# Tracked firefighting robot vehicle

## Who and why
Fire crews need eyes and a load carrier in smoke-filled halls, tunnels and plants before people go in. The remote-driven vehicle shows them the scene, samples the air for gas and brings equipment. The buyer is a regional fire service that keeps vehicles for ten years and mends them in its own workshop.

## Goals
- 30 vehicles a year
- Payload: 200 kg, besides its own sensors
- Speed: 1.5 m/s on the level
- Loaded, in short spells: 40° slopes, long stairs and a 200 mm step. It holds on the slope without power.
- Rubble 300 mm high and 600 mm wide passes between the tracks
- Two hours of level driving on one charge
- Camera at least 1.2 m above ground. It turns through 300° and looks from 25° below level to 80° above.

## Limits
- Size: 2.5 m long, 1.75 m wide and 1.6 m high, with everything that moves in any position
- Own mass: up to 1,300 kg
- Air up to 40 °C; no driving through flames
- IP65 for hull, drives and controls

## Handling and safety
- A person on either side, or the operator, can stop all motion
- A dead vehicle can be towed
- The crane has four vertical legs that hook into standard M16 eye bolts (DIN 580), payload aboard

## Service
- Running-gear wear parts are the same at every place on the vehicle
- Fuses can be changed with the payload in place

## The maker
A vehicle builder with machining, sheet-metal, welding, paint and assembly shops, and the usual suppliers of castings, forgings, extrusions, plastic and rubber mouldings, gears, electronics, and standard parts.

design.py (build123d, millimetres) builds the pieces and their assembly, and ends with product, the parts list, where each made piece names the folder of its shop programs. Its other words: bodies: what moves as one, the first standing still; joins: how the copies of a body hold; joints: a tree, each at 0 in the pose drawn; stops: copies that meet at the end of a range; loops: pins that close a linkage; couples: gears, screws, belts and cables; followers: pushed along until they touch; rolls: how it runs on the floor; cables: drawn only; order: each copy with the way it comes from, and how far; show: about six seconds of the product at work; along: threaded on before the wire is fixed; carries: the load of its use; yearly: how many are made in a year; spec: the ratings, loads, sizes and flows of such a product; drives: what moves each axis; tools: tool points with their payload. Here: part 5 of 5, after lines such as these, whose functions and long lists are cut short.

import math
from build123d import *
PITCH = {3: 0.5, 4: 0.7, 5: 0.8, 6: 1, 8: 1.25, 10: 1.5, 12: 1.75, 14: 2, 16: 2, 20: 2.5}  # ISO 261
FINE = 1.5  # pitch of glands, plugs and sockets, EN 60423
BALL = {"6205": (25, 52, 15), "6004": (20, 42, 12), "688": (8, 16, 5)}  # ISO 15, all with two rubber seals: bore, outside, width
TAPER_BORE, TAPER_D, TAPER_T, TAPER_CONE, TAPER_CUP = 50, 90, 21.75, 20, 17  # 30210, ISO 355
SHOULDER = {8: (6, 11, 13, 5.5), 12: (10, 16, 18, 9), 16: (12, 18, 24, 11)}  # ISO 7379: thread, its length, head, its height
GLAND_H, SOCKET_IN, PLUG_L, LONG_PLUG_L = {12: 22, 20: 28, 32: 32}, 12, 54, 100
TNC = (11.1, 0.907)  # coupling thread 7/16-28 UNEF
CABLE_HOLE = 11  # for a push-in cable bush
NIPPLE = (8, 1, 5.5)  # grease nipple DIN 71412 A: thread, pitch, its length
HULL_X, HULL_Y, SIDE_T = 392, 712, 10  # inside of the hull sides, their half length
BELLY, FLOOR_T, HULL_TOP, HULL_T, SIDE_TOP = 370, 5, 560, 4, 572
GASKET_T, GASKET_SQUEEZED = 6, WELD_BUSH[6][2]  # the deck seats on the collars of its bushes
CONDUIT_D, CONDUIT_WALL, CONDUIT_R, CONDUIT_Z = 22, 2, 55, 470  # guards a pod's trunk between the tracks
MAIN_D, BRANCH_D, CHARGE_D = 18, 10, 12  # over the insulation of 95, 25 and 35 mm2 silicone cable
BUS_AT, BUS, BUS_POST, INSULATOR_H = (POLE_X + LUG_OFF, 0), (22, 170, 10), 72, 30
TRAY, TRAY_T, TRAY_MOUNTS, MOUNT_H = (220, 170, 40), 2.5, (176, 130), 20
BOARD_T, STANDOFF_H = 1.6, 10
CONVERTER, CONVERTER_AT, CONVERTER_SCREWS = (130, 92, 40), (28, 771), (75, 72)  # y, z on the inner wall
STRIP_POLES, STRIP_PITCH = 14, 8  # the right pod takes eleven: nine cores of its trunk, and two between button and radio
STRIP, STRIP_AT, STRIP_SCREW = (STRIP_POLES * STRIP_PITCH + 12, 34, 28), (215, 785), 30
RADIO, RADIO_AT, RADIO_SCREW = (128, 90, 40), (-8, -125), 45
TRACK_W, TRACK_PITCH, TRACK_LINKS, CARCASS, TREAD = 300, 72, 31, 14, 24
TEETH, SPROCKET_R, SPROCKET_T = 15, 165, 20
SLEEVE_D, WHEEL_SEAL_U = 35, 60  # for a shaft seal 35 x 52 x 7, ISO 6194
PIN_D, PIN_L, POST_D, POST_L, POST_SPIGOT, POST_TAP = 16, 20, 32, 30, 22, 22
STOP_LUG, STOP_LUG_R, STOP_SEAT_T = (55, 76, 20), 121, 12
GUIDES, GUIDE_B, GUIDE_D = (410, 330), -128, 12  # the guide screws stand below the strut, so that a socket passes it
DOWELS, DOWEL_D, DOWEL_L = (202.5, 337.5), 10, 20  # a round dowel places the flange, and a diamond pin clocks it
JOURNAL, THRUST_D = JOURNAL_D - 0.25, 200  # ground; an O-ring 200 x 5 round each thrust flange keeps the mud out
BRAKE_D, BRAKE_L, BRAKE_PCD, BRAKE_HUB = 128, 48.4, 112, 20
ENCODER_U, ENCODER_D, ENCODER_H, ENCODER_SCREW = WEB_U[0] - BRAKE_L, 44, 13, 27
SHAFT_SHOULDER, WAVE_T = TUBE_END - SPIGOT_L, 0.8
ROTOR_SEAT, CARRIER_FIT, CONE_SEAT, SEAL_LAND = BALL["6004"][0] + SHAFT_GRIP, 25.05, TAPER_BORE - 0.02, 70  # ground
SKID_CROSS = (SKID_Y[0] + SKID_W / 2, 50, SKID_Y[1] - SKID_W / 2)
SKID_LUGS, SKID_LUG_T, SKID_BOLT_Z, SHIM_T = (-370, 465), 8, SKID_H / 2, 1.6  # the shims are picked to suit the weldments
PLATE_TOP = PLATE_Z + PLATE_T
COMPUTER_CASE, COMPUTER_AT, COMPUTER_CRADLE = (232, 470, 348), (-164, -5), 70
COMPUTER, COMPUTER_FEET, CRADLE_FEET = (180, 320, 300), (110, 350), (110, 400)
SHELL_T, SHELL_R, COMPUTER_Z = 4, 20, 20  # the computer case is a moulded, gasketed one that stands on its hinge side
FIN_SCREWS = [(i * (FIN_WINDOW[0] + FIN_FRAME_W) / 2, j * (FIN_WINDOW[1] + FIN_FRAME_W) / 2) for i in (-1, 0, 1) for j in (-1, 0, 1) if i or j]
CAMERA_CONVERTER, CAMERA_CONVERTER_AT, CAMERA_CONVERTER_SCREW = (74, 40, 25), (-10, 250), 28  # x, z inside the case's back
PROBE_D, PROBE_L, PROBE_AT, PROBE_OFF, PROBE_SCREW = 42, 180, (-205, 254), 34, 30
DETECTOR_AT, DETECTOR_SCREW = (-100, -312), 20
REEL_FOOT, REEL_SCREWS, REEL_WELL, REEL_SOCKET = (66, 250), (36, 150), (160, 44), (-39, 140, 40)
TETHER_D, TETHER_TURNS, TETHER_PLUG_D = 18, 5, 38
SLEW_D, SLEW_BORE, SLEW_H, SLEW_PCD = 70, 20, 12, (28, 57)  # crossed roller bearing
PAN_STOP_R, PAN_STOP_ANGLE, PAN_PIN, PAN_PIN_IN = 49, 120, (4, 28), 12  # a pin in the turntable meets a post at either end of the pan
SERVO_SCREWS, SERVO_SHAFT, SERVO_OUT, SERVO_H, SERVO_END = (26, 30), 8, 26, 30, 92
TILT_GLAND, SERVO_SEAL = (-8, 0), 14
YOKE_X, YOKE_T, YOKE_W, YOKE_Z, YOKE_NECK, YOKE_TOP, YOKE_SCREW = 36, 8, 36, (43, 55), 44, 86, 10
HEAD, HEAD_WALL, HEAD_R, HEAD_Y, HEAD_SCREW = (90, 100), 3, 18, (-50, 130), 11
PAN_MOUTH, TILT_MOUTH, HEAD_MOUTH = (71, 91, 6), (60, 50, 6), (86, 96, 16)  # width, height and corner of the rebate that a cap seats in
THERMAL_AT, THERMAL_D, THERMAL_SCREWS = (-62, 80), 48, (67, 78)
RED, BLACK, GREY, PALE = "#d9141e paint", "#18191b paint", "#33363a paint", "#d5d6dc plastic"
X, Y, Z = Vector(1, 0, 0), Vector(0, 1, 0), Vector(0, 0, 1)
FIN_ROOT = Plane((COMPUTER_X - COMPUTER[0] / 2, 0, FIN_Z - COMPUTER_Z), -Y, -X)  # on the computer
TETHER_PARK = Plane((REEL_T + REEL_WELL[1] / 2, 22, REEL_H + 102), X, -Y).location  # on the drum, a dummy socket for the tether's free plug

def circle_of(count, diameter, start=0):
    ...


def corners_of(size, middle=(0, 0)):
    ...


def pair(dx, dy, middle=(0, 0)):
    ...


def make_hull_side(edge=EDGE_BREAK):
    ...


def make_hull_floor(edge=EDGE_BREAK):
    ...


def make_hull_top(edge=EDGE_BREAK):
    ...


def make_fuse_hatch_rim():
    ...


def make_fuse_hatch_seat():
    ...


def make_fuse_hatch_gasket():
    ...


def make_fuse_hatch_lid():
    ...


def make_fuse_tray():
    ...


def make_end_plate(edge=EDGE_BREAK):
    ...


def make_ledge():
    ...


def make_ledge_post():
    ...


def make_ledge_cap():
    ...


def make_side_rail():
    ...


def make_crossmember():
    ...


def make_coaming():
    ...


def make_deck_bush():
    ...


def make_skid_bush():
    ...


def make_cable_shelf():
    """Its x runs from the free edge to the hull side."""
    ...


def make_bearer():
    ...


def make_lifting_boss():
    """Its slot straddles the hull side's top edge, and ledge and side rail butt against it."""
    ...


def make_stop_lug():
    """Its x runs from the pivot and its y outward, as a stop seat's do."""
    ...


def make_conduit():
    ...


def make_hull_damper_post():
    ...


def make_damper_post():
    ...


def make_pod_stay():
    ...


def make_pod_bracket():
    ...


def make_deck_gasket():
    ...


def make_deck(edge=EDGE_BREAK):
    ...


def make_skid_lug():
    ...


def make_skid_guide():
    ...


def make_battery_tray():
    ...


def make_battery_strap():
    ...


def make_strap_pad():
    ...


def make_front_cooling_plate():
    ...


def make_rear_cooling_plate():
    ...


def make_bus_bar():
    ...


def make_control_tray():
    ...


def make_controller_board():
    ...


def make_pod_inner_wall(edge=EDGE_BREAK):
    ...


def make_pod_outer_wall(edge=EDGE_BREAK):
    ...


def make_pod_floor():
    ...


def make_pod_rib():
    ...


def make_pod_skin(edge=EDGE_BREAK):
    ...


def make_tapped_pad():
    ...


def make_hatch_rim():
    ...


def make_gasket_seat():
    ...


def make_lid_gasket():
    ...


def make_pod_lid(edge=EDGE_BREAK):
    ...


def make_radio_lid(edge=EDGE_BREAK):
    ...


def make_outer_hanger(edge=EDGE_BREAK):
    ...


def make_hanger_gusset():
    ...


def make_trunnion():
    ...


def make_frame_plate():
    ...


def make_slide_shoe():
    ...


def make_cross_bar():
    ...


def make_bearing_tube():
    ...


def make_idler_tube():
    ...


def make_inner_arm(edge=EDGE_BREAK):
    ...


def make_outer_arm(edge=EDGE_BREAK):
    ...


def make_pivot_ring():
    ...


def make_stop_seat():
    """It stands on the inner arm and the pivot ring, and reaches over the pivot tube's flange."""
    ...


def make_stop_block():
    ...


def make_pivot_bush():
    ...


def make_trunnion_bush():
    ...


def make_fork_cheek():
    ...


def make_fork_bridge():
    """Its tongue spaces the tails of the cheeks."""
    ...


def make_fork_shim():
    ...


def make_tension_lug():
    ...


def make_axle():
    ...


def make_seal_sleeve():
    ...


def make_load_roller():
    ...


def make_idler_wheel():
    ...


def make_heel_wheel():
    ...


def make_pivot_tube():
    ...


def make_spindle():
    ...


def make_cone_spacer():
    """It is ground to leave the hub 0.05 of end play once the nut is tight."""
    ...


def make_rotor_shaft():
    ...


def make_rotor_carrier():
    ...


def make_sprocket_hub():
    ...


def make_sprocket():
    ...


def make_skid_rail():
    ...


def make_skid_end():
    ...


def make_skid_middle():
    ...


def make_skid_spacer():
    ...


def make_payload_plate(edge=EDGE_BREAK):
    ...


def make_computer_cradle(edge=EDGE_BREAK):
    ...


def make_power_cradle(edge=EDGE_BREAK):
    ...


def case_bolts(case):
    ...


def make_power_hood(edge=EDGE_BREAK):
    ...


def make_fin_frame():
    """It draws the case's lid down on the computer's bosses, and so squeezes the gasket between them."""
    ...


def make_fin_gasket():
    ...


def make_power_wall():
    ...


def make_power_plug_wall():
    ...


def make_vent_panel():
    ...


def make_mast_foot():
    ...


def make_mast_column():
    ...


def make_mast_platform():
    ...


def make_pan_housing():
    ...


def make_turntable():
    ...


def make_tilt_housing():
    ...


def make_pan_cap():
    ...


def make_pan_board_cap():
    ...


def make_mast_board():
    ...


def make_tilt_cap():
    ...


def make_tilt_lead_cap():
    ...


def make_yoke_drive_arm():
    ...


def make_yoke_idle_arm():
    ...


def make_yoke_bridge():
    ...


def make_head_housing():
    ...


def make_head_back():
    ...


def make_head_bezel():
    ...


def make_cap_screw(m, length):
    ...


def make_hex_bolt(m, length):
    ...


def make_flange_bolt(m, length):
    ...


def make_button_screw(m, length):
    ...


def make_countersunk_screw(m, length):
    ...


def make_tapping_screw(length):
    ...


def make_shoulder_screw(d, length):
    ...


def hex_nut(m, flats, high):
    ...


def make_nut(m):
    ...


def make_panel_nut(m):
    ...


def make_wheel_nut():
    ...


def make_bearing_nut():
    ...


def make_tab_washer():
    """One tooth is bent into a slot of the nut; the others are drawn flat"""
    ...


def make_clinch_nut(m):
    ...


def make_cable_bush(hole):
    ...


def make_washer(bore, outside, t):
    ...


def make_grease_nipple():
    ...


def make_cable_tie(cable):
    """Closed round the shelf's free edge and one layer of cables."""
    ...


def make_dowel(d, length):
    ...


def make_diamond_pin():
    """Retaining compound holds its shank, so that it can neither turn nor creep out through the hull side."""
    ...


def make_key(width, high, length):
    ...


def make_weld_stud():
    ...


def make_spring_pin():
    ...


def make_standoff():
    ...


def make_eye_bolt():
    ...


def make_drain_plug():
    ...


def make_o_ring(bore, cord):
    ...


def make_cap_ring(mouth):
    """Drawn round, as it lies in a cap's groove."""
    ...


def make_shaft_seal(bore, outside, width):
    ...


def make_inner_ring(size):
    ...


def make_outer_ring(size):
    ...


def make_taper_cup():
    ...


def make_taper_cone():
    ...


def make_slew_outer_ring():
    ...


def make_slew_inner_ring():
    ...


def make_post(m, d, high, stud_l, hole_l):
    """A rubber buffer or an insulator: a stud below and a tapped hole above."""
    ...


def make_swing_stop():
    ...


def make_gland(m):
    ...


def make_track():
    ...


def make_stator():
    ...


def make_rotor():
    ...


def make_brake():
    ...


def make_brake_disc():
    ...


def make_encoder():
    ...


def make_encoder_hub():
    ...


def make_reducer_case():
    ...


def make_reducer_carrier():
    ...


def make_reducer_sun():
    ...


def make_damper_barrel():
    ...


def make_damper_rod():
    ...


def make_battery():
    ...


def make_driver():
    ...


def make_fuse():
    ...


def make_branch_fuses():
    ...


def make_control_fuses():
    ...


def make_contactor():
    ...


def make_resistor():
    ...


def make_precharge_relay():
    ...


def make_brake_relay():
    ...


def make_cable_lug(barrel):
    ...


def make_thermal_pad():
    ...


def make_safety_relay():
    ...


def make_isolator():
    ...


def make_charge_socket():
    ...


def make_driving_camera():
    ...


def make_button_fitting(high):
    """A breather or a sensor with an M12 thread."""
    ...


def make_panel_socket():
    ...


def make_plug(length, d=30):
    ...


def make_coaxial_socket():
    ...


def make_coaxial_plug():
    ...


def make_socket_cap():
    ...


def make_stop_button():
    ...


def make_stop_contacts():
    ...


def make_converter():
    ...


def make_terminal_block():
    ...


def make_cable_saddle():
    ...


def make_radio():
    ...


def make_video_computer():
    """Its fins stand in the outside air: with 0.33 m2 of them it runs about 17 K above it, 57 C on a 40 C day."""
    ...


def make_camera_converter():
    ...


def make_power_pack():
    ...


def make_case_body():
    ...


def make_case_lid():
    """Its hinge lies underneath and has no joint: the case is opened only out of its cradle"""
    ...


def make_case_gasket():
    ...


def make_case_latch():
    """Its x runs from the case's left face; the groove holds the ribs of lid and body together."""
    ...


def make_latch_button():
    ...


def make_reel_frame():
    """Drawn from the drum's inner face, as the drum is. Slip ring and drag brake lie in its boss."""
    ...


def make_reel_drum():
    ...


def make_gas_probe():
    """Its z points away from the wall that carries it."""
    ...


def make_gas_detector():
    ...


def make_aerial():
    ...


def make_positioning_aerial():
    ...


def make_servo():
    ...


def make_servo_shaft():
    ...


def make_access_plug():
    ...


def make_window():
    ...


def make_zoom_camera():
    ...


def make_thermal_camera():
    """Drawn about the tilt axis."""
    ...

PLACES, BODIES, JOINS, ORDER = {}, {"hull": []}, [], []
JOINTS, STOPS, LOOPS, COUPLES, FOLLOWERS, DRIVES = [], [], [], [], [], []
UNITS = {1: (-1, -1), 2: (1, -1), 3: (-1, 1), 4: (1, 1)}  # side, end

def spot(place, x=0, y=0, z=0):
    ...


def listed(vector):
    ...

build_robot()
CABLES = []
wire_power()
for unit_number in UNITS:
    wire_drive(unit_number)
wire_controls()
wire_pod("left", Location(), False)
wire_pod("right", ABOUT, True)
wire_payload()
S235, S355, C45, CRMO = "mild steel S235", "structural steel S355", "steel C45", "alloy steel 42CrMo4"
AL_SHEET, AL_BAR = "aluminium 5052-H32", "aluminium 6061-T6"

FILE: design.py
MADE = {
    (S355, RED): ["Hull side", "Hull floor", "Lifting boss", "Pod stay", "Deck bush", "Outer hanger", "Hanger gusset", "Stop lug", "Hull damper post"],
    (S235, RED): ["Hull top", "End plate", "Ledge", "Side rail", "Crossmember", "Coaming", "Bearer", "Pod bracket", "Deck", "Skid lug",
                  "Pod floor", "Pod inner wall", "Pod outer wall", "Pod skin", "Tapped pad", "Hatch rim", "Gasket seat", "Pod lid", "Radio lid",
                  "Cable shelf", "Pod rib", "Conduit", "Ledge post", "Ledge cap", "Skid guide", "Fuse tray", "Fuse hatch rim", "Fuse hatch seat",
                  "Fuse hatch lid"],
    (C45, RED): ["Trunnion"],
    (S355, BLACK): ["Frame plate", "Bearing tube", "Idler tube", "Cross bar", "Tension lug", "Inner arm", "Outer arm", "Pivot ring", "Fork cheek",
                    "Fork bridge", "Skid bush", "Stop seat", "Stop block"],
    (C45, BLACK): ["Sprocket hub"],
    ("aluminium A356", BLACK): ["Load roller", "Idler wheel", "Heel wheel"],
    ("stainless steel 304", "stainless steel"): ["Seal sleeve", "Fork shim"],
    (CRMO, "blackened steel"): ["Pivot tube", "Spindle"],
    (CRMO, "steel"): ["Axle", "Rotor shaft"],
    ("wear steel 450 HB", BLACK): ["Sprocket", "Slide shoe"],
    ("phosphor bronze", "bronze"): ["Pivot bush", "Trunnion bush"],
    (C45, "steel"): ["Rotor carrier", "Cone spacer"],
    (S235, "zinc steel"): ["Battery tray", "Battery strap"],
    (S235, BLACK): ["Skid rail", "Skid end", "Skid middle"],
    ("copper", "copper"): ["Bus bar"],
    (AL_BAR, "aluminium"): ["Front cooling plate", "Rear cooling plate"],
    (AL_SHEET, "aluminium"): ["Control tray"],
    (AL_SHEET, BLACK): ["Computer cradle", "Power cradle", "Fin frame"],
    (AL_SHEET, GREY): ["Power hood", "Power wall", "Power plug wall", "Vent panel"],
    (AL_BAR, BLACK): ["Payload plate", "Mast foot", "Mast column", "Mast platform", "Tilt housing", "Yoke drive arm",
                      "Yoke idle arm", "Yoke bridge", "Head housing", "Head back", "Head bezel", "Tilt lead cap", "Skid spacer"],
    (AL_BAR, "#8b8c92 paint"): ["Pan housing"],
    (AL_BAR, "#8e1a1c paint"): ["Turntable"],
    ("PA12", "black plastic"): ["Pan cap", "Pan board cap", "Tilt cap"],
    ("foam", "black rubber"): ["Deck gasket", "Lid gasket", "Fuse hatch gasket", "Fin gasket", "Strap pad"],  # closed-cell EPDM
    ("FR4", "green"): ["Controller board", "Mast board"],
}
FAMILIES = {"Cap screw": "ISO4762", "Bolt": "ISO4017", "Button screw": "ISO7380", "Countersunk screw": "ISO10642",
            "Tapping screw": "TAPPING", "Nut": "ISO4032", "Clinch nut": "CLINCH"}


def thread(d, start, end, male=False, pitch=None):
    return [{"male": male, "d": d, "pitch": pitch or PITCH[d], "from": listed(start), "to": listed(end)}]


def stud(d, length, pitch=None):
    return thread(d, Z * 0, Z * -length, True, pitch)


def tapped(d, points, start, end, pitch=None):
    return [t for x, y in points for t in thread(d, (x, y, start), (x, y, end), False, pitch)]


def bought(name, material, finish, grams, threads=()):
    return {"bought": name, "material": material, "finish": finish, "grams": grams, **({"threads": threads} if threads else {})}


def case_threads(side):
    x = side * COMPUTER_CASE[0] / 2
    return [t for y, z in case_bolts(COMPUTER_CASE) for t in thread(6, (x, y, z), (x - side * 11, y, z))]


def shoulder_screw(d, length, grams):
    m, thread_l, *_ = SHOULDER[d]
    return bought(f"shoulder screw ISO 7379 {d} x {length}, M{m}", "steel", "steel", grams, stud(m, thread_l))


MIDDLE, DARK, ZINC = [(0, 0)], "black plastic", "zinc steel"
MOTOR = "frameless brushless motor 150 x 25, 48 V 3 kW, 3000 rpm, 9.5 N m, 25 N m peak, Hall sensors and winding thermistor"
REDUCER = "two-stage planetary hub reducer 36:1, 800 N m"
BRAKE = "spring-applied holding brake 20 N m with two release screws, 24 V 30 W, bore 20, 128 x 48.4"
ENCODER = "incremental kit encoder, 1024 lines, 5 V, bore 12"
DAMPER = "self-centring gas spring and damper strut, 300 between spherical eyes, 52 stroke each way, 2 kN preload, 20 N/mm"
SERVO = "self-locking worm gear motor with absolute encoder and cross-drilled shaft, 24 V 12 W, 3.5 N m"
TAPER = "taper roller bearing 30210, 50 x 90 x 21.75"
SLEW = "crossed roller bearing 20 x 70 x 12, bolted"
CASE = "moulded protective case 470 x 348 x 232, IP67, with gasketed lid and push-button latches, supplied drilled and with inserts"
REEL = "hand cable reel 270 with 14 m of 18 mm tether, 12-way slip ring, crank and sprung drag brake"
STOP_BUTTON = "emergency stop button 22 mm, twist release, 2 NC, IP66"
COUPLING, SOCKET_THREADS = tapped(22, MIDDLE, 5, 14, 1), stud(20, SOCKET_IN, FINE) + thread(22, Z * 14, Z * 4, True, 1)
SCREW_PLUG = bought("screw plug DIN908 M16 x 1.5 with seal", "stainless steel 304", "stainless steel", 24, stud(16, 12, FINE))
BOUGHT = {
    "Track": bought("rubber track belt 300 x 72 x 31, steel cords and cores", "rubber", "#3a3937 rubber", 27000),
    "Stator": bought(MOTOR, "electrical steel and copper", "copper", 1590),
    "Rotor": bought(MOTOR, "steel and magnets", "steel", 600),
    "Brake": bought(BRAKE, "steel", "blackened steel", 2300, tapped(3, pair(ENCODER_SCREW, 0), BRAKE_L, BRAKE_L - 8)),
    "Brake disc": bought(BRAKE, "steel", "steel", 255),
    "Encoder": bought(ENCODER, "PC", DARK, 30),
    "Encoder hub": bought(ENCODER, "aluminium", "aluminium", 5),
    "Reducer case": bought(REDUCER, "steel", BLACK, 6800),
    "Reducer carrier": bought(REDUCER, "steel", "steel", 4500),
    "Reducer sun": bought(REDUCER, "steel", "steel", 300),
    "Damper barrel": bought(DAMPER, "steel", BLACK, 1100),
    "Damper rod": bought(DAMPER, "steel", "chrome", 490),
    "Swing stop": bought("polyurethane buffer 50 x 30, 90 Shore A, stud M10, 12 kN at 9 mm", "steel and rubber", "black rubber", 100, stud(10, STOP_SEAT_T)),
    "Taper cup": bought(TAPER, "bearing steel 100Cr6", "ground steel", 178),
    "Taper cone": bought(TAPER, "bearing steel 100Cr6", "ground steel", 362),
    "Wheel bearing outer ring": {"bought": "BEARING 6205"},
    "Wheel bearing inner ring": {"bought": "BEARING 6205"},
    "Motor bearing outer ring": {"bought": "BEARING 6004"},
    "Motor bearing inner ring": {"bought": "BEARING 6004"},
    "Yoke bearing outer ring": {"bought": "BEARING 688"},
    "Yoke bearing inner ring": {"bought": "BEARING 688"},
    "Slew outer ring": bought(SLEW, "bearing steel 100Cr6", "blackened steel", 205),
    "Slew inner ring": bought(SLEW, "bearing steel 100Cr6", "blackened steel", 85, tapped(3, circle_of(6, SLEW_PCD[0]), SLEW_H, 0)),
    "Hub seal": bought("rotary shaft seal 70 x 90 x 10, double lip", "rubber NBR", "black rubber", 55),
    "Wheel seal": bought("rotary shaft seal 35 x 52 x 7, double lip", "rubber NBR", "black rubber", 18),
    "Motor seal": bought("rotary shaft seal 20 x 35 x 7, type A", "rubber NBR", "black rubber", 9),
    "Servo seal": bought("rotary shaft seal 8 x 14 x 3", "rubber NBR", "black rubber", 1),
    "Flange O-ring": {"bought": "ORING 165x3"},
    "Pivot O-ring": {"bought": "ORING 200x5"},
    "Spigot O-ring": {"bought": "ORING 146x2"},
    "Reducer O-ring": {"bought": "ORING 105x3"},
    "Bearing nut": bought("bearing nut KM10, M50 x 1.5", "steel", "steel", 140, tapped(TAPER_BORE, MIDDLE, 0, 11, FINE)),
    "Tab washer": bought("tab washer MB10, DIN 5406", "steel", "steel", 15),
    "Wheel nut": bought("serrated flange nut DIN 6923 M16", "steel", ZINC, 52, tapped(16, MIDDLE, 0, 16)),
    "Carrier key": bought("parallel key DIN 6885 A 14 x 9 x 40", C45, "steel", 37),
    "Brake key": bought("parallel key DIN 6885 A 6 x 6 x 16", C45, "steel", 4),
    "Sun key": bought("parallel key DIN 6885 A 5 x 5 x 20", C45, "steel", 4),
    "Wave spring": {**bought("wave spring washer for a 42 mm bearing, 36 x 41, 2.5 free, 100 N", "spring steel", "blackened steel", 1), "flexible": True},
    "Bolt O-ring": {"bought": "ORING 16x2"},
    "Pivot bolt": {"bought": "ISO4017 M14x25", "finish": RED},
    "Skid shim": {"bought": "ISO7089 M8", "finish": ZINC},
    "Sealing washer": {"bought": "NYLON M5", "finish": DARK},
    "Grease nipple": bought("grease nipple M8x1, DIN 71412 A, straight", "steel", ZINC, 4.4, stud(NIPPLE[0], NIPPLE[2], NIPPLE[1])),
    "Power cable tie": bought("black nylon cable tie 4.8 wide, closed round a shelf and 10 mm leads", "PA6", DARK, 2),
    "Signal cable tie": bought("black nylon cable tie 4.8 wide, closed round a shelf and 5 mm leads", "PA6", DARK, 1),
    "Dowel": {"bought": "ISO2338 10x20"},
    "Diamond pin": bought("diamond locating pin, hardened and ground, shank 10 g6 x 12, head 9.9 x 8", "steel", "ground steel", 10),
    "Guide screw": bought("flange bolt DIN 6921 M12 x 30, 10.9", "steel", ZINC, 48, stud(GUIDE_D, 30)),
    "Weld nut": bought("weld nut DIN 929 M12", "steel", BLACK, 14, tapped(GUIDE_D, MIDDLE, 0, 10)),
    "Damper pin": shoulder_screw(PIN_D, SIDE_T + POST_L + PIN_L, 145),
    "Damper washer": {"bought": "ISO7089 M12", "finish": ZINC},
    "Pivot screw": shoulder_screw(PIN_D, PIN_L, 82),
    "Yoke pin": shoulder_screw(8, 10, 11),
    "Pan stop post": shoulder_screw(8, 20, 15),
    "Pan stop pin": {"bought": "ISO2338 4x28"},
    "Spring pin": bought("spring pin ISO 8752 3 x 24", "spring steel", "blackened steel", 0.8),
    "Eye bolt": bought("eye bolt DIN580 M16, 700 kg", "forged steel C15E", RED, 273, stud(16, 27)),
    "Hanger screw": {"bought": "ISO4017 M10x20", "finish": RED},
    "Hanger nut": {"bought": "ISO4032 M10", "finish": RED},
    "Nose screw": {"bought": "ISO7380 M4x6", "finish": RED},
    "Lid screw": {"bought": "ISO4762 M10x14", "finish": RED},
    "Cap screw M6x12": {"bought": "ISO4762 M6x12", "finish": ZINC},
    "Earth screw": {"bought": "ISO4762 M8x10", "finish": ZINC},
    "Drain plug": SCREW_PLUG,
    "Release plug": SCREW_PLUG,
    "Cable bush": bought("push-in cable bush 11 x 9 x 14", "PA6", DARK, 1),
    "Conduit bush": bought("push-in cable bush 18 x 16 x 14", "PA6", DARK, 1),
    "Standoff": bought("male-female hexagon standoff M3 x 10 + 6", "brass", "brass", 2, stud(3, 6) + tapped(3, MIDDLE, STANDOFF_H, 3)),
    "Tray buffer": bought("rubber buffer mount 20 x 20 M6, stud 10 mm and tapped hole", "steel and rubber", "black rubber", 20,
                          stud(6, 10) + tapped(6, MIDDLE, MOUNT_H, MOUNT_H - 6)),
    "Insulator": bought("bus bar insulator 22 x 30 M6, 660 V", "polyester", "#8a2a20 plastic", 30, stud(6, 9) + tapped(6, MIDDLE, INSULATOR_H, INSULATOR_H - 9)),
    "Gland M12": {"bought": "GLAND M12", "finish": DARK},
    "Gland M20": bought("cable gland M20 x 1.5, cable 7 to 13 mm, IP68", "PA6", DARK, 14, stud(20, 8, FINE)),
    "Gland M32": bought("cable gland M32 x 1.5, 18 to 25 mm, IP68", "brass", "nickel", 110, stud(32, 8, FINE)),
    "Gland nut M32": bought("locknut M32 x 1.5", "brass", "nickel", 16, tapped(32, MIDDLE, 0, 5, FINE)),

    "Panel nut": bought("locknut M20 x 1.5", "brass", "nickel", 9, tapped(20, MIDDLE, 0, 5, FINE)),
    "Panel socket": bought("keyed circular panel socket M20, 12 poles, 60 V 20 A, IP67", "brass", "blackened steel", 40, SOCKET_THREADS),
    "Release socket": bought("keyed circular panel socket M20, 2 poles, 60 V 20 A, IP67", "brass", "blackened steel", 40, SOCKET_THREADS),
    "Cable plug": bought("keyed circular cable plug, 12 poles, 60 V 20 A, seals for 7 to 13 mm cable, IP67", "PA6", DARK, 45, COUPLING),
    "Tether plug": bought("keyed circular cable plug, 12 poles, 60 V 20 A, seal for 15 to 20 mm cable, IP67", "PA6", DARK, 70, COUPLING),
    "Coaxial socket": bought("TNC bulkhead socket, 50 ohm, IP67", "brass", "nickel", 20, stud(12, SOCKET_IN, 1) + thread(TNC[0], Z * 14, Z * 4, True, TNC[1])),
    "Coaxial nut": bought("locknut M12 x 1", "brass", "nickel", 5, tapped(12, MIDDLE, 0, 5, 1)),
    "Coaxial plug": bought("TNC crimp plug for 5 mm coaxial cable, 50 ohm, IP67", "brass", "nickel", 16, tapped(TNC[0], MIDDLE, 6, 14, TNC[1])),
    "Power plug": bought("keyed circular cable plug with long boot, 12 poles, 60 V 20 A, IP67", "PA6", DARK, 70, COUPLING),
    "Sensor plug": bought("keyed circular sensor plug, 12 poles, three leads, 24 V 4 A, IP67", "PA6", PALE, 40, COUPLING),
    "Socket cap": bought("screw cap for a circular socket", "aluminium", GREY, 15, COUPLING),
    "Battery": bought("lithium iron phosphate battery 51.2 V 200 Ah with protection BMS, thermistors, remote on input, a 20 A outlet "
                      "and a 125 A charge port with relay and pilot, each behind a self-resetting electronic fuse", "cells in a steel case", GREY, 100000),
    "Motor driver": bought("brushless motor driver 48 V, 80 A, 200 A peak, CAN, 24 V brake output", "aluminium", "aluminium", 1500),
    "Main fuse": bought("fuse 300 A 80 V in its covered holder", "PA6", DARK, 350),
    "Branch fuses": bought("covered four-way fuse block with four fuses 100 A 80 V", "PA6", DARK, 480),
    "Control fuses": bought("covered eight-way block for blade fuses 58 V, ISO 8820-3, with separate feeds", "PA6", DARK, 140),
    "Brake relay": bought("flange relay, four changeover contacts 30 V 6 A, 24 V coil", "PA6", "grey plastic", 50),
    "Contactor": bought("sealed contactor 80 V 400 A, 24 V coil, with mirror contact", "PA6", DARK, 450),
    "Precharge resistor": bought("precharge resistor 100 ohm 50 W", "aluminium", "brass", 40),
    "Precharge relay": bought("precharge relay 80 V 10 A, 24 V coil, with self-resetting 2 A fuse", "PA6", DARK, 50),
    "Thermal pad": bought("thermal interface pad 610 x 180 x 1, 3 W/m K, punched", "filled silicone", "grey rubber", 260),
    "Weld stud": bought("flat-head weld stud M8 x 25", "steel", RED, 12, thread(8, Z * FLOOR_T, Z * 25, True)),
    "Main lug": bought("angled crimp lug M8, 95 mm2", "copper", "tin", 60),
    "Cable lug": bought("angled crimp lug M8, 25 mm2", "copper", "tin", 30),
    "Safety relay": bought("two-channel safety relay 24 V 3 W, three separate 6 A safety outputs, with feedback loop", "PA6", "yellow plastic", 220),
    "Isolator": bought("battery isolator switch 60 V 400 A with auxiliary contact and flange gasket, IP66", "PA6", DARK, 300),
    "Charge socket": bought("charge socket 60 V 100 A with pilot contact, cap and flange gasket, IP67", "PA6", DARK, 200),
    "Driving camera": bought("driving camera 12 V 3 W with base gasket, IP67", "aluminium", BLACK, 300),
    "Breather": bought("membrane breather M12 x 1.5, IP68", "stainless steel 304", "stainless steel", 16, stud(12, 10, FINE)),
    "Heat sensor": bought("Pt1000 heat sensor M12 x 1.5", "stainless steel 304", "stainless steel", 22, stud(12, 10, FINE)),
    "Stop button": bought(STOP_BUTTON, "PA6", "#d9141e plastic", 23, stud(22, 14, FINE)),
    "Stop button nut": bought("panel nut M22 x 1.5", "PA6", DARK, 4, tapped(22, MIDDLE, 0, 5, FINE)),
    "Stop contacts": bought(STOP_BUTTON, "PA6", "grey plastic", 28),
    "Converter 24 V": bought("DC converter 48 V to 24 V 10 A, constant-current limit", "aluminium", "aluminium", 700, tapped(5, corners_of(CONVERTER_SCREWS), 0, 9)),
    "Converter 12 V": bought("DC converter 48 V to 12 V 5 A, constant-current limit", "aluminium", "aluminium", 700, tapped(5, corners_of(CONVERTER_SCREWS), 0, 9)),
    "Terminal block": bought(f"terminal block, {STRIP_POLES} poles, 4 mm2, 32 A", "PA6", "grey plastic", 120, tapped(5, pair(STRIP_SCREW, 0), 0, 9)),
    "Cable saddle": bought("cable saddle M5 for a 6 mm cable", "PA6", DARK, 4, tapped(5, MIDDLE, 0, 9)),
    "Radio": bought("control radio 12 V 6 W with terminated CAN port, stop output, stub aerial and base gasket, IP67", "aluminium", BLACK, 520,
                    tapped(5, pair(RADIO_SCREW, 0), 0, 9)),
    "Video computer": bought("fanless video computer with link transmitter and finned heat sink, 24 V 60 W, to 70 C, IP65", "aluminium", GREY, 8500,
                             [t for at in FIN_SCREWS for t in thread(4, *(spot(FIN_ROOT.location, *at, GASKET_SQUEEZED - deep) for deep in (0, 12)))]),
    "Camera converter": bought("DC converter 18-36 V to 12 V 2 A, short-circuit proof", "aluminium", "aluminium", 120,
                               tapped(5, pair(CAMERA_CONVERTER_SCREW, 0), 0, 9)),
    "Power pack": bought("lithium iron phosphate buffer supply 24 V 30 Ah with 48 V 200 W charger, remote on input, self-resetting electronic fuse, protection BMS "
                         "and thermistor, IP65", "cells in a case", GREY, 7500),
    "Case body": bought(CASE, "PP", DARK, 2200, case_threads(1) + tapped(8, corners_of(COMPUTER_FEET), COMPUTER_Z, SHELL_T)),
    "Case lid": bought(CASE, "PP", DARK, 700, case_threads(-1)),
    "Case gasket": bought(CASE, "rubber EPDM", "black rubber", 10),
    "Case latch": bought(CASE, "PA6", DARK, 100),
    "Latch button": bought(CASE, "PA6", "#b3231c plastic", 8),
    "Reel frame": bought(REEL, "aluminium", BLACK, 1300, tapped(20, [REEL_SOCKET[:2]], REEL_SOCKET[2], REEL_SOCKET[2] - SOCKET_IN, FINE)),
    "Reel drum": bought(REEL, "PP and cable", DARK, 5500, thread(20, spot(TETHER_PARK), spot(TETHER_PARK, z=-SOCKET_IN), False, FINE)),
    "Gas probe": bought("gas sampling probe 42 x 180 with filter", "PP", PALE, 220, tapped(5, pair(0, PROBE_SCREW), 0, 9)),
    "Gas detector": bought("four-gas detector with pump, four 4-20 mA outputs, 24 V 2 W, IP66", "PC", PALE, 200, tapped(5, pair(DETECTOR_SCREW, 0), 0, 9)),
    "Video aerial": bought("stub aerial M12", "ABS", DARK, 20, stud(12, 12, FINE)),
    "Positioning aerial": bought("satellite positioning aerial M12", "ABS", DARK, 35, stud(12, 12, FINE)),
    "Servo": bought(SERVO, "zinc", "zinc", 380, tapped(4, corners_of(SERVO_SCREWS), 0, -9)),
    "Servo shaft": bought(SERVO, "steel", "steel", 18),
    "Pan cap seal": bought("sealing ring of 2.5 round cord, 309 long", "rubber EPDM", "black rubber", 1.8),
    "Tilt cap seal": bought("sealing ring of 2.5 round cord, 205 long", "rubber EPDM", "black rubber", 1.2),
    "Head cap seal": bought("sealing ring of 2.5 round cord, 332 long", "rubber EPDM", "black rubber", 1.9),
    "Access plug": bought("hole plug 36", "PA6", DARK, 4),
    "Zoom camera": bought("30x zoom block camera 12 V 5 W", "aluminium", DARK, 380, tapped(5, pair(0, HEAD_SCREW), 0, 9)),
    "Thermal camera": bought("thermal camera 12 V 2 W, IP67", "aluminium", BLACK, 240,
                             [t for z in THERMAL_SCREWS for t in thread(4, (-YOKE_NECK / 2, z, 0), (-YOKE_NECK / 2 - 9, z, 0))]),
    "Window": bought("toughened glass window 56 x 3", "glass", "clear", 18),
}

PIECES = {name: {"folder": name.lower().replace(" ", "_"), "material": material, "finish": finish} for (material, finish), names in MADE.items() for name in names}
PIECES["Unit damper post"] = {"folder": "damper_post", "material": S355, "finish": BLACK}
PIECES.update(BOUGHT)
for fastener in sorted(PLACES.keys() - PIECES.keys()):
    family, size = fastener.rsplit(" ", 1)
    PIECES[fastener] = {"bought": f"{FAMILIES[family]} {size}", "finish": ZINC if family in ("Bolt", "Nut", "Clinch nut", "Countersunk screw") else "blackened steel"}


def copies(piece, shape):
    return [place * shape for place in PLACES[piece]]


def drive(mm):
    turned = 360 * mm / (TEETH * TRACK_PITCH)
    return {"roll": mm, **{f"drive {n}": turned for n in UNITS}}


if __name__ == "__main__":
    assembly = Compound(children=[
        *copies("Hull floor", make_hull_floor()),  # Hull floor
        *copies("Bearer", make_bearer()),  # Bearer
        *copies("Weld stud", make_weld_stud()),  # Weld stud
        *copies("Hull side", make_hull_side()),  # Hull side
        *copies("Cable shelf", make_cable_shelf()),  # Cable shelf
        *copies("End plate", make_end_plate()),  # End plate
        *copies("Hull top", make_hull_top()),  # Hull top
        *copies("Fuse tray", make_fuse_tray()),  # Fuse tray
        *copies("Fuse hatch seat", make_fuse_hatch_seat()),  # Fuse hatch seat
        *copies("Fuse hatch rim", make_fuse_hatch_rim()),  # Fuse hatch rim
        *copies("Crossmember", make_crossmember()),  # Crossmember
        *copies("Coaming", make_coaming()),  # Coaming
        *copies("Deck bush", make_deck_bush()),  # Deck bush
        *copies("Lifting boss", make_lifting_boss()),  # Lifting boss
        *copies("Ledge post", make_ledge_post()),  # Ledge post
        *copies("Ledge", make_ledge()),  # Ledge
        *copies("Ledge cap", make_ledge_cap()),  # Ledge cap
        *copies("Side rail", make_side_rail()),  # Side rail
        *copies("Pod stay", make_pod_stay()),  # Pod stay
        *copies("Pod bracket", make_pod_bracket()),  # Pod bracket
        *copies("Conduit", make_conduit()),  # Conduit
        *copies("Hull damper post", make_hull_damper_post()),  # Hull damper post
        *copies("Stop lug", make_stop_lug()),  # Stop lug
        *copies("Conduit bush", make_cable_bush(CONDUIT_D - 2 * CONDUIT_WALL)),  # Conduit bush
        *copies("Eye bolt", make_eye_bolt()),  # Eye bolt
        *copies("Drain plug", make_drain_plug()),  # Drain plug
        *copies("Pivot tube", make_pivot_tube()),  # Pivot tube
        *copies("Dowel", make_dowel(DOWEL_D, DOWEL_L)),  # Dowel
        *copies("Diamond pin", make_diamond_pin()),  # Diamond pin
        *copies("Stator", make_stator()),  # Stator
        *copies("Rotor shaft", make_rotor_shaft()),  # Rotor shaft
        *copies("Rotor carrier", make_rotor_carrier()),  # Rotor carrier
        *copies("Rotor", make_rotor()),  # Rotor
        *copies("Motor bearing outer ring", make_outer_ring("6004")),  # Motor bearing outer ring
        *copies("Motor bearing inner ring", make_inner_ring("6004")),  # Motor bearing inner ring
        *copies("Sun key", make_key(5, 5, 20)),  # Sun key
        *copies("Brake key", make_key(6, 6, 16)),  # Brake key
        *copies("Brake", make_brake()),  # Brake
        *copies("Brake disc", make_brake_disc()),  # Brake disc
        *copies("Cap screw M6x60", make_cap_screw(6, 60)),  # Cap screw M6x60
        *copies("Encoder", make_encoder()),  # Encoder
        *copies("Encoder hub", make_encoder_hub()),  # Encoder hub
        *copies("Cap screw M3x8", make_cap_screw(3, 8)),  # Cap screw M3x8
        *copies("Flange O-ring", make_o_ring(165, 3)),  # Flange O-ring
        *copies("Bolt O-ring", make_o_ring(16, 2)),  # Bolt O-ring
        *copies("Frame plate", make_frame_plate()),  # Frame plate
        *copies("Weld nut", hex_nut(GUIDE_D, 19, 10)),  # Weld nut
        *copies("Bearing tube", make_bearing_tube()),  # Bearing tube
        *copies("Cross bar", make_cross_bar()),  # Cross bar
        *copies("Slide shoe", make_slide_shoe()),  # Slide shoe
        *copies("Tension lug", make_tension_lug()),  # Tension lug
        *copies("Inner arm", make_inner_arm()),  # Inner arm
        *copies("Pivot ring", make_pivot_ring()),  # Pivot ring
        *copies("Stop seat", make_stop_seat()),  # Stop seat
        *copies("Stop block", make_stop_block()),  # Stop block
        *copies("Unit damper post", make_damper_post()),  # Unit damper post
        *copies("Pivot bush", make_pivot_bush()),  # Pivot bush
        *copies("Pivot O-ring", make_o_ring(THRUST_D, 5)),  # Pivot O-ring
        *copies("Grease nipple", make_grease_nipple()),  # Grease nipple
        *copies("Swing stop", make_swing_stop()),  # Swing stop
        *copies("Idler tube", make_idler_tube()),  # Idler tube
        *copies("Fork cheek", make_fork_cheek()),  # Fork cheek
        *copies("Fork bridge", make_fork_bridge()),  # Fork bridge
        *copies("Fork shim", make_fork_shim()),  # Fork shim
        *copies("Guide screw", make_flange_bolt(GUIDE_D, 30)),  # Guide screw
        *copies("Bolt M20x120", make_hex_bolt(20, 120)),  # Bolt M20x120
        *copies("Nut M20", make_nut(20)),  # Nut M20
        *copies("Axle", make_axle()),  # Axle
        *copies("Wheel bearing outer ring", make_outer_ring("6205")),  # Wheel bearing outer ring
        *copies("Wheel bearing inner ring", make_inner_ring("6205")),  # Wheel bearing inner ring
        *copies("Wheel seal", make_shaft_seal(SLEEVE_D, BALL["6205"][1] + 0.1, 7)),  # Wheel seal
        *copies("Seal sleeve", make_seal_sleeve()),  # Seal sleeve
        *copies("Load roller", make_load_roller()),  # Load roller
        *copies("Wheel nut", make_wheel_nut()),  # Wheel nut
        *copies("Heel wheel", make_heel_wheel()),  # Heel wheel
        *copies("Idler wheel", make_idler_wheel()),  # Idler wheel
        *copies("Spindle", make_spindle()),  # Spindle
        *copies("Motor seal", make_shaft_seal(20, 35, 7)),  # Motor seal
        *copies("Wave spring", make_washer(36, 41, WAVE_T)),  # Wave spring
        *copies("Spigot O-ring", make_o_ring(146, 2)),  # Spigot O-ring
        *copies("Cap screw M8x30", make_cap_screw(8, 30)),  # Cap screw M8x30
        *copies("Sprocket hub", make_sprocket_hub()),  # Sprocket hub
        *copies("Taper cup", make_taper_cup()),  # Taper cup
        *copies("Taper cone", make_taper_cone()),  # Taper cone
        *copies("Hub seal", make_shaft_seal(SEAL_LAND, TAPER_D, 10)),  # Hub seal
        *copies("Reducer O-ring", make_o_ring(105, 3)),  # Reducer O-ring
        *copies("Cone spacer", make_cone_spacer()),  # Cone spacer
        *copies("Tab washer", make_tab_washer()),  # Tab washer
        *copies("Bearing nut", make_bearing_nut()),  # Bearing nut
        *copies("Carrier key", make_key(14, 9, 40)),  # Carrier key
        *copies("Reducer case", make_reducer_case()),  # Reducer case
        *copies("Reducer carrier", make_reducer_carrier()),  # Reducer carrier
        *copies("Reducer sun", make_reducer_sun()),  # Reducer sun
        *copies("Cap screw M8x25", make_cap_screw(8, 25)),  # Cap screw M8x25
        *copies("Sprocket", make_sprocket()),  # Sprocket
        *copies("Cap screw M10x30", make_cap_screw(10, 30)),  # Cap screw M10x30
        *copies("Track", make_track()),  # Track
        *copies("Outer arm", make_outer_arm()),  # Outer arm
        *copies("Trunnion bush", make_trunnion_bush()),  # Trunnion bush
        *copies("Bolt M16x35", make_hex_bolt(16, 35)),  # Bolt M16x35
        *copies("Pivot bolt", make_hex_bolt(14, 25)),  # Pivot bolt
        *copies("Release plug", make_drain_plug()),  # Release plug
        *copies("Damper barrel", make_damper_barrel()),  # Damper barrel
        *copies("Damper rod", make_damper_rod()),  # Damper rod
        *copies("Damper pin", make_shoulder_screw(PIN_D, SIDE_T + POST_L + PIN_L)),  # Damper pin
        *copies("Damper washer", make_washer(13, 24, 2.5)),  # Damper washer
        *copies("Nut M12", make_nut(12)),  # Nut M12
        *copies("Pivot screw", make_shoulder_screw(PIN_D, PIN_L)),  # Pivot screw
        *copies("Isolator", make_isolator()),  # Isolator
        *copies("Charge socket", make_charge_socket()),  # Charge socket
        *copies("Driving camera", make_driving_camera()),  # Driving camera
        *copies("Cap screw M4x10", make_cap_screw(4, 10)),  # Cap screw M4x10
        *copies("Breather", make_button_fitting(10)),  # Breather
        *copies("Heat sensor", make_button_fitting(18)),  # Heat sensor
        *copies("Panel socket", make_panel_socket()),  # Panel socket
        *copies("Release socket", make_panel_socket()),  # Release socket
        *copies("Socket cap", make_socket_cap()),  # Socket cap
        *copies("Sensor plug", make_plug(PLUG_L)),  # Sensor plug
        *copies("Main fuse", make_fuse()),  # Main fuse
        *copies("Branch fuses", make_branch_fuses()),  # Branch fuses
        *copies("Control fuses", make_control_fuses()),  # Control fuses
        *copies("Cap screw M5x12", make_cap_screw(5, 12)),  # Cap screw M5x12
        *copies("Fuse hatch gasket", make_fuse_hatch_gasket()),  # Fuse hatch gasket
        *copies("Fuse hatch lid", make_fuse_hatch_lid()),  # Fuse hatch lid
        *copies("Bolt M6x12", make_hex_bolt(6, 12)),  # Bolt M6x12
        *copies("Battery tray", make_battery_tray()),  # Battery tray
        *copies("Battery", make_battery()),  # Battery
        *copies("Strap pad", make_strap_pad()),  # Strap pad
        *copies("Battery strap", make_battery_strap()),  # Battery strap
        *copies("Bolt M10x20", make_hex_bolt(10, 20)),  # Bolt M10x20
        *copies("Thermal pad", make_thermal_pad()),  # Thermal pad
        *copies("Front cooling plate", make_front_cooling_plate()),  # Front cooling plate
        *copies("Nut M8", make_nut(8)),  # Nut M8
        *copies("Rear cooling plate", make_rear_cooling_plate()),  # Rear cooling plate
        *copies("Motor driver", make_driver()),  # Motor driver
        *copies("Cap screw M6x16", make_cap_screw(6, 16)),  # Cap screw M6x16
        *copies("Contactor", make_contactor()),  # Contactor
        *copies("Precharge resistor", make_resistor()),  # Precharge resistor
        *copies("Precharge relay", make_precharge_relay()),  # Precharge relay
        *copies("Cap screw M5x16", make_cap_screw(5, 16)),  # Cap screw M5x16
        *copies("Insulator", make_post(6, 22, INSULATOR_H, 9, 9)),  # Insulator
        *copies("Bus bar", make_bus_bar()),  # Bus bar
        *copies("Main lug", make_cable_lug(MAIN_D + 2)),  # Main lug
        *copies("Cable lug", make_cable_lug(BRANCH_D + 2)),  # Cable lug
        *copies("Cap screw M8x12", make_cap_screw(8, 12)),  # Cap screw M8x12
        *copies("Tray buffer", make_post(6, 20, MOUNT_H, 10, 6)),  # Tray buffer
        *copies("Control tray", make_control_tray()),  # Control tray
        *copies("Clinch nut M3", make_clinch_nut(3)),  # Clinch nut M3
        *copies("Clinch nut M4", make_clinch_nut(4)),  # Clinch nut M4
        *copies("Cap screw M6x8", make_cap_screw(6, 8)),  # Cap screw M6x8
        *copies("Standoff", make_standoff()),  # Standoff
        *copies("Controller board", make_controller_board()),  # Controller board
        *copies("Safety relay", make_safety_relay()),  # Safety relay
        *copies("Brake relay", make_brake_relay()),  # Brake relay
        *copies("Cap screw M4x12", make_cap_screw(4, 12)),  # Cap screw M4x12
        *copies("Power cable tie", make_cable_tie(BRANCH_D)),  # Power cable tie
        *copies("Signal cable tie", make_cable_tie(5)),  # Signal cable tie
        *copies("Deck", make_deck()),  # Deck
        *copies("Skid lug", make_skid_lug()),  # Skid lug
        *copies("Skid guide", make_skid_guide()),  # Skid guide
        *copies("Gland M20", make_gland(20)),  # Gland M20
        *copies("Deck gasket", make_deck_gasket()),  # Deck gasket
        *copies("Countersunk screw M6x20", make_countersunk_screw(6, 20)),  # Countersunk screw M6x20
        *copies("Pod floor", make_pod_floor()),  # Pod floor
        *copies("Pod inner wall", make_pod_inner_wall()),  # Pod inner wall
        *copies("Pod outer wall", make_pod_outer_wall()),  # Pod outer wall
        *copies("Pod rib", make_pod_rib()),  # Pod rib
        *copies("Tapped pad", make_tapped_pad()),  # Tapped pad
        *copies("Pod skin", make_pod_skin()),  # Pod skin
        *copies("Gasket seat", make_gasket_seat()),  # Gasket seat
        *copies("Hatch rim", make_hatch_rim()),  # Hatch rim
        *copies("Nose screw", make_button_screw(4, 6)),  # Nose screw
        *copies("Gland M32", make_gland(32)),  # Gland M32
        *copies("Gland nut M32", make_panel_nut(32)),  # Gland nut M32
        *copies("Stop button", make_stop_button()),  # Stop button
        *copies("Stop button nut", make_panel_nut(22)),  # Stop button nut
        *copies("Stop contacts", make_stop_contacts()),  # Stop contacts
        *copies("Converter 24 V", make_converter()),  # Converter 24 V
        *copies("Terminal block", make_terminal_block()),  # Terminal block
        *copies("Cable saddle", make_cable_saddle()),  # Cable saddle
        *copies("Sealing washer", make_washer(5.3, 10, 1)),  # Sealing washer
        *copies("Button screw M5x12", make_button_screw(5, 12)),  # Button screw M5x12
        *copies("Bolt M10x30", make_hex_bolt(10, 30)),  # Bolt M10x30
        *copies("Nut M10", make_nut(10)),  # Nut M10
        *copies("Bolt M12x25", make_hex_bolt(12, 25)),  # Bolt M12x25
        *copies("Lid gasket", make_lid_gasket()),  # Lid gasket
        *copies("Pod lid", make_pod_lid()),  # Pod lid
        *copies("Lid screw", make_cap_screw(10, 14)),  # Lid screw
        *copies("Converter 12 V", make_converter()),  # Converter 12 V
        *copies("Radio lid", make_radio_lid()),  # Radio lid
        *copies("Radio", make_radio()),  # Radio
        *copies("Button screw M5x10", make_button_screw(5, 10)),  # Button screw M5x10
        *copies("Outer hanger", make_outer_hanger()),  # Outer hanger
        *copies("Hanger gusset", make_hanger_gusset()),  # Hanger gusset
        *copies("Hanger screw", make_hex_bolt(10, 20)),  # Hanger screw
        *copies("Hanger nut", make_nut(10)),  # Hanger nut
        *copies("Trunnion", make_trunnion()),  # Trunnion
        *copies("Bolt M8x14", make_hex_bolt(8, 14)),  # Bolt M8x14
        *copies("Skid rail", make_skid_rail()),  # Skid rail
        *copies("Skid end", make_skid_end()),  # Skid end
        *copies("Skid middle", make_skid_middle()),  # Skid middle
        *copies("Skid bush", make_skid_bush()),  # Skid bush
        *copies("Skid spacer", make_skid_spacer()),  # Skid spacer
        *copies("Payload plate", make_payload_plate()),  # Payload plate
        *copies("Gas detector", make_gas_detector()),  # Gas detector
        *copies("Earth screw", make_cap_screw(8, 10)),  # Earth screw
        *copies("Countersunk screw M8x45", make_countersunk_screw(8, 45)),  # Countersunk screw M8x45
        *copies("Case body", make_case_body()),  # Case body
        *copies("Panel nut", make_panel_nut(20)),  # Panel nut
        *copies("Coaxial socket", make_coaxial_socket()),  # Coaxial socket
        *copies("Coaxial nut", make_panel_nut(12)),  # Coaxial nut
        *copies("Gas probe", make_gas_probe()),  # Gas probe
        *copies("Camera converter", make_camera_converter()),  # Camera converter
        *copies("Video computer", make_video_computer()),  # Video computer
        *copies("Bolt M8x20", make_hex_bolt(8, 20)),  # Bolt M8x20
        *copies("Fin gasket", make_fin_gasket()),  # Fin gasket
        *copies("Case lid", make_case_lid()),  # Case lid
        *copies("Case gasket", make_case_gasket()),  # Case gasket
        *copies("Fin frame", make_fin_frame()),  # Fin frame
        *copies("Case latch", make_case_latch()),  # Case latch
        *copies("Latch button", make_latch_button()),  # Latch button
        *copies("Computer cradle", make_computer_cradle()),  # Computer cradle
        *copies("Button screw M6x12", make_button_screw(6, 12)),  # Button screw M6x12
        *copies("Cap screw M6x12", make_cap_screw(6, 12)),  # Cap screw M6x12
        *copies("Cable plug", make_plug(PLUG_L)),  # Cable plug
        *copies("Tether plug", make_plug(PLUG_L, TETHER_PLUG_D)),  # Tether plug
        *copies("Coaxial plug", make_coaxial_plug()),  # Coaxial plug
        *copies("Power hood", make_power_hood()),  # Power hood
        *copies("Power wall", make_power_wall()),  # Power wall
        *copies("Clinch nut M6", make_clinch_nut(6)),  # Clinch nut M6
        *copies("Power plug wall", make_power_plug_wall()),  # Power plug wall
        *copies("Vent panel", make_vent_panel()),  # Vent panel
        *copies("Tapping screw 2.9x9.5", make_tapping_screw(9.5)),  # Tapping screw 2.9x9.5
        *copies("Power cradle", make_power_cradle()),  # Power cradle
        *copies("Power pack", make_power_pack()),  # Power pack
        *copies("Cap screw M8x20", make_cap_screw(8, 20)),  # Cap screw M8x20
        *copies("Power plug", make_plug(LONG_PLUG_L)),  # Power plug
        *copies("Reel frame", make_reel_frame()),  # Reel frame
        *copies("Reel drum", make_reel_drum()),  # Reel drum
        *copies("Mast foot", make_mast_foot()),  # Mast foot
        *copies("Mast column", make_mast_column()),  # Mast column
        *copies("Mast platform", make_mast_platform()),  # Mast platform
        *copies("Video aerial", make_aerial()),  # Video aerial
        *copies("Positioning aerial", make_positioning_aerial()),  # Positioning aerial
        *copies("Pan housing", make_pan_housing()),  # Pan housing
        *copies("Cable bush", make_cable_bush(CABLE_HOLE)),  # Cable bush
        *copies("Servo", make_servo()),  # Servo
        *copies("Servo shaft", make_servo_shaft()),  # Servo shaft
        *copies("Button screw M4x10", make_button_screw(4, 10)),  # Button screw M4x10
        *copies("Servo seal", make_shaft_seal(SERVO_SHAFT, SERVO_SEAL, 3)),  # Servo seal
        *copies("Gland M12", make_gland(12)),  # Gland M12
        *copies("Pan board cap", make_pan_board_cap()),  # Pan board cap
        *copies("Pan cap seal", make_cap_ring(PAN_MOUTH)),  # Pan cap seal
        *copies("Mast board", make_mast_board()),  # Mast board
        *copies("Pan cap", make_pan_cap()),  # Pan cap
        *copies("Tapping screw 2.9x13", make_tapping_screw(13)),  # Tapping screw 2.9x13
        *copies("Slew outer ring", make_slew_outer_ring()),  # Slew outer ring
        *copies("Slew inner ring", make_slew_inner_ring()),  # Slew inner ring
        *copies("Cap screw M3x14", make_cap_screw(3, 14)),  # Cap screw M3x14
        *copies("Pan stop post", make_shoulder_screw(8, 20)),  # Pan stop post
        *copies("Turntable", make_turntable()),  # Turntable
        *copies("Pan stop pin", make_dowel(*PAN_PIN)),  # Pan stop pin
        *copies("Spring pin", make_spring_pin()),  # Spring pin
        *copies("Tilt housing", make_tilt_housing()),  # Tilt housing
        *copies("Cap screw M3x30", make_cap_screw(3, 30)),  # Cap screw M3x30
        *copies("Access plug", make_access_plug()),  # Access plug
        *copies("Yoke drive arm", make_yoke_drive_arm()),  # Yoke drive arm
        *copies("Head housing", make_head_housing()),  # Head housing
        *copies("Zoom camera", make_zoom_camera()),  # Zoom camera
        *copies("Yoke bridge", make_yoke_bridge()),  # Yoke bridge
        *copies("Cap screw M5x30", make_cap_screw(5, 30)),  # Cap screw M5x30
        *copies("Head back", make_head_back()),  # Head back
        *copies("Head cap seal", make_cap_ring(HEAD_MOUTH)),  # Head cap seal
        *copies("Head bezel", make_head_bezel()),  # Head bezel
        *copies("Window", make_window()),  # Window
        *copies("Thermal camera", make_thermal_camera()),  # Thermal camera
        *copies("Cap screw M4x50", make_cap_screw(4, 50)),  # Cap screw M4x50
        *copies("Yoke idle arm", make_yoke_idle_arm()),  # Yoke idle arm
        *copies("Cap screw M4x16", make_cap_screw(4, 16)),  # Cap screw M4x16
        *copies("Yoke bearing outer ring", make_outer_ring("688")),  # Yoke bearing outer ring
        *copies("Yoke bearing inner ring", make_inner_ring("688")),  # Yoke bearing inner ring
        *copies("Yoke pin", make_shoulder_screw(8, 10)),  # Yoke pin
        *copies("Nut M6", make_nut(6)),  # Nut M6
        *copies("Tilt cap", make_tilt_cap()),  # Tilt cap
        *copies("Tilt cap seal", make_cap_ring(TILT_MOUTH)),  # Tilt cap seal
        *copies("Tilt lead cap", make_tilt_lead_cap()),  # Tilt lead cap
        *copies("Skid shim", make_washer(8.4, 16, SHIM_T)),  # Skid shim
    ])

product = {
    "name": "Four-track fire-service robot",
    "yearly": 30,
    "pieces": PIECES,
    "bodies": BODIES,
    # Keys, dowels and lip seals are drawn at their nominal size; their grip lies in their tolerance
    # Every thread gets medium locking compound, and heads on the walls of hull, pods and mast get sealant; neither is drawn
    "joins": JOINS,
    "joints": JOINTS,
    "stops": STOPS,
    "loops": LOOPS,
    "couples": COUPLES,
    "followers": FOLLOWERS,
    "drives": DRIVES,
    "rolls": {"along": [0, 1, 0], "wheels": []},
    "tools": [{"on": "Payload plate-1", "at": [0, SKID_CROSS[1], PLATE_TOP], "payload_kg": 200}],
    "carries": [{"on": ["Payload plate-1"], "newtons": 2000}],

    # 51.2 V, 300 A, in 95 mm2: battery, isolator, main fuse, contactor and branch fuses; back by the bus bar. Rated power takes 260 A.
    # The controller shares a limit of 300 A among the drivers, so they give peak torque up to half speed.
    # Each driver: a 100 A fuse and two 25 mm2 leads; three phases (200 A peak), Hall and thermistor lead, encoder lead and 24 V brake lead.
    # Precharge: a relay and 100 ohm bridge the contactor until the drivers report the battery's voltage; 34 W into a dead short.
    # Charge, 100 A, in 35 mm2: the battery guards its charge port, and closes it only on the charger's pilot, which also bars driving.
    # 51.2 V, 20 A: the battery's auxiliary outlet. A 7.5 A fuse feeds the pods' converters, and a 10 A one the buffer pack's charger (5.1 A at 44 V).
    # The isolator's auxiliary contact switches that outlet, and the pack's remote input follows it, so one handle turns the robot and all its fuses off.
    # 24 V, 10 A (left pod), of which 3 A are used: the mast's motors (3 A fuse); safety relay with coils and enable line, processor, sensors
    # and service socket (1 A each). Every contact of the safety relay lies behind its fuse.
    # 12 V, 5 A (right pod): radio and, behind 1 A, the driving cameras.
    # These eight are blade fuses, on a loom from the controller; they lie with main and branch fuses under the fuse hatch.
    # 24 V from the buffer pack: computer and camera converter, 70 W, which leaves 130 W to charge it.
    # 12 V, 2 A from the camera converter, by the case's two back sockets: zoom camera, thermal camera and the mast board's logic, 0.7 A.
    # Inner CAN: controller, drivers, battery and radio. Outer CAN: controller, service socket, computer and mast board; its transceivers bear 60 V.
    # On both boards a 60 V TVS array guards each plug that carries a bus.
    # Each aerial has its own 50 ohm coaxial lead to a TNC socket on the computer case.
    # Stop: both buttons and the radio's stop output lie in series in the safety relay's two channels. It has three separate outputs: one for the coils
    # of contactor and precharge relay, one for the drivers' enable line, and one, through a blocking diode, for the pan and tilt bridges.
    # Only the last leaves the hull. All six drives lose their supply, the springs close the brakes, and the processor reads each output back.
    # The contactor's mirror contact lies in the reset loop, so a welded contactor bars a restart.
    # Towing, 24 V, 5 A: the tow vehicle feeds the release socket at the tail through a long lead with a hold-to-run button, which isn't drawn
    # That feed pulls in both brake relays, which change the four brakes over from their drivers to it; once the button is let go, the brakes close.
    "cables": CABLES,
    "order": ORDER,
    "show": [
        {"move": {**drive(1080), "pan": 60}, "seconds": 2},
        {"move": {"pan": -115, "tilt": 50}, "seconds": 1.5},
        {"move": {"pan": -30, "tilt": -20}, "seconds": 1},
        {"move": {**drive(0), "pan": 0, "tilt": 0}, "seconds": 2},
    ],
    "spec": {"grams": 1000000,
             "size": [1546, 2175, 1370], "volts": 51.2, "watts": 12000,
             "ip": 65,  # hull, pods and drives; the payload's hoods and the mast column shed rain and drain
             "loads": [{"joint": "swing 1", "newton_metres": 2000}, {"joint": "drive 1", "newton_metres": 700}]},
}
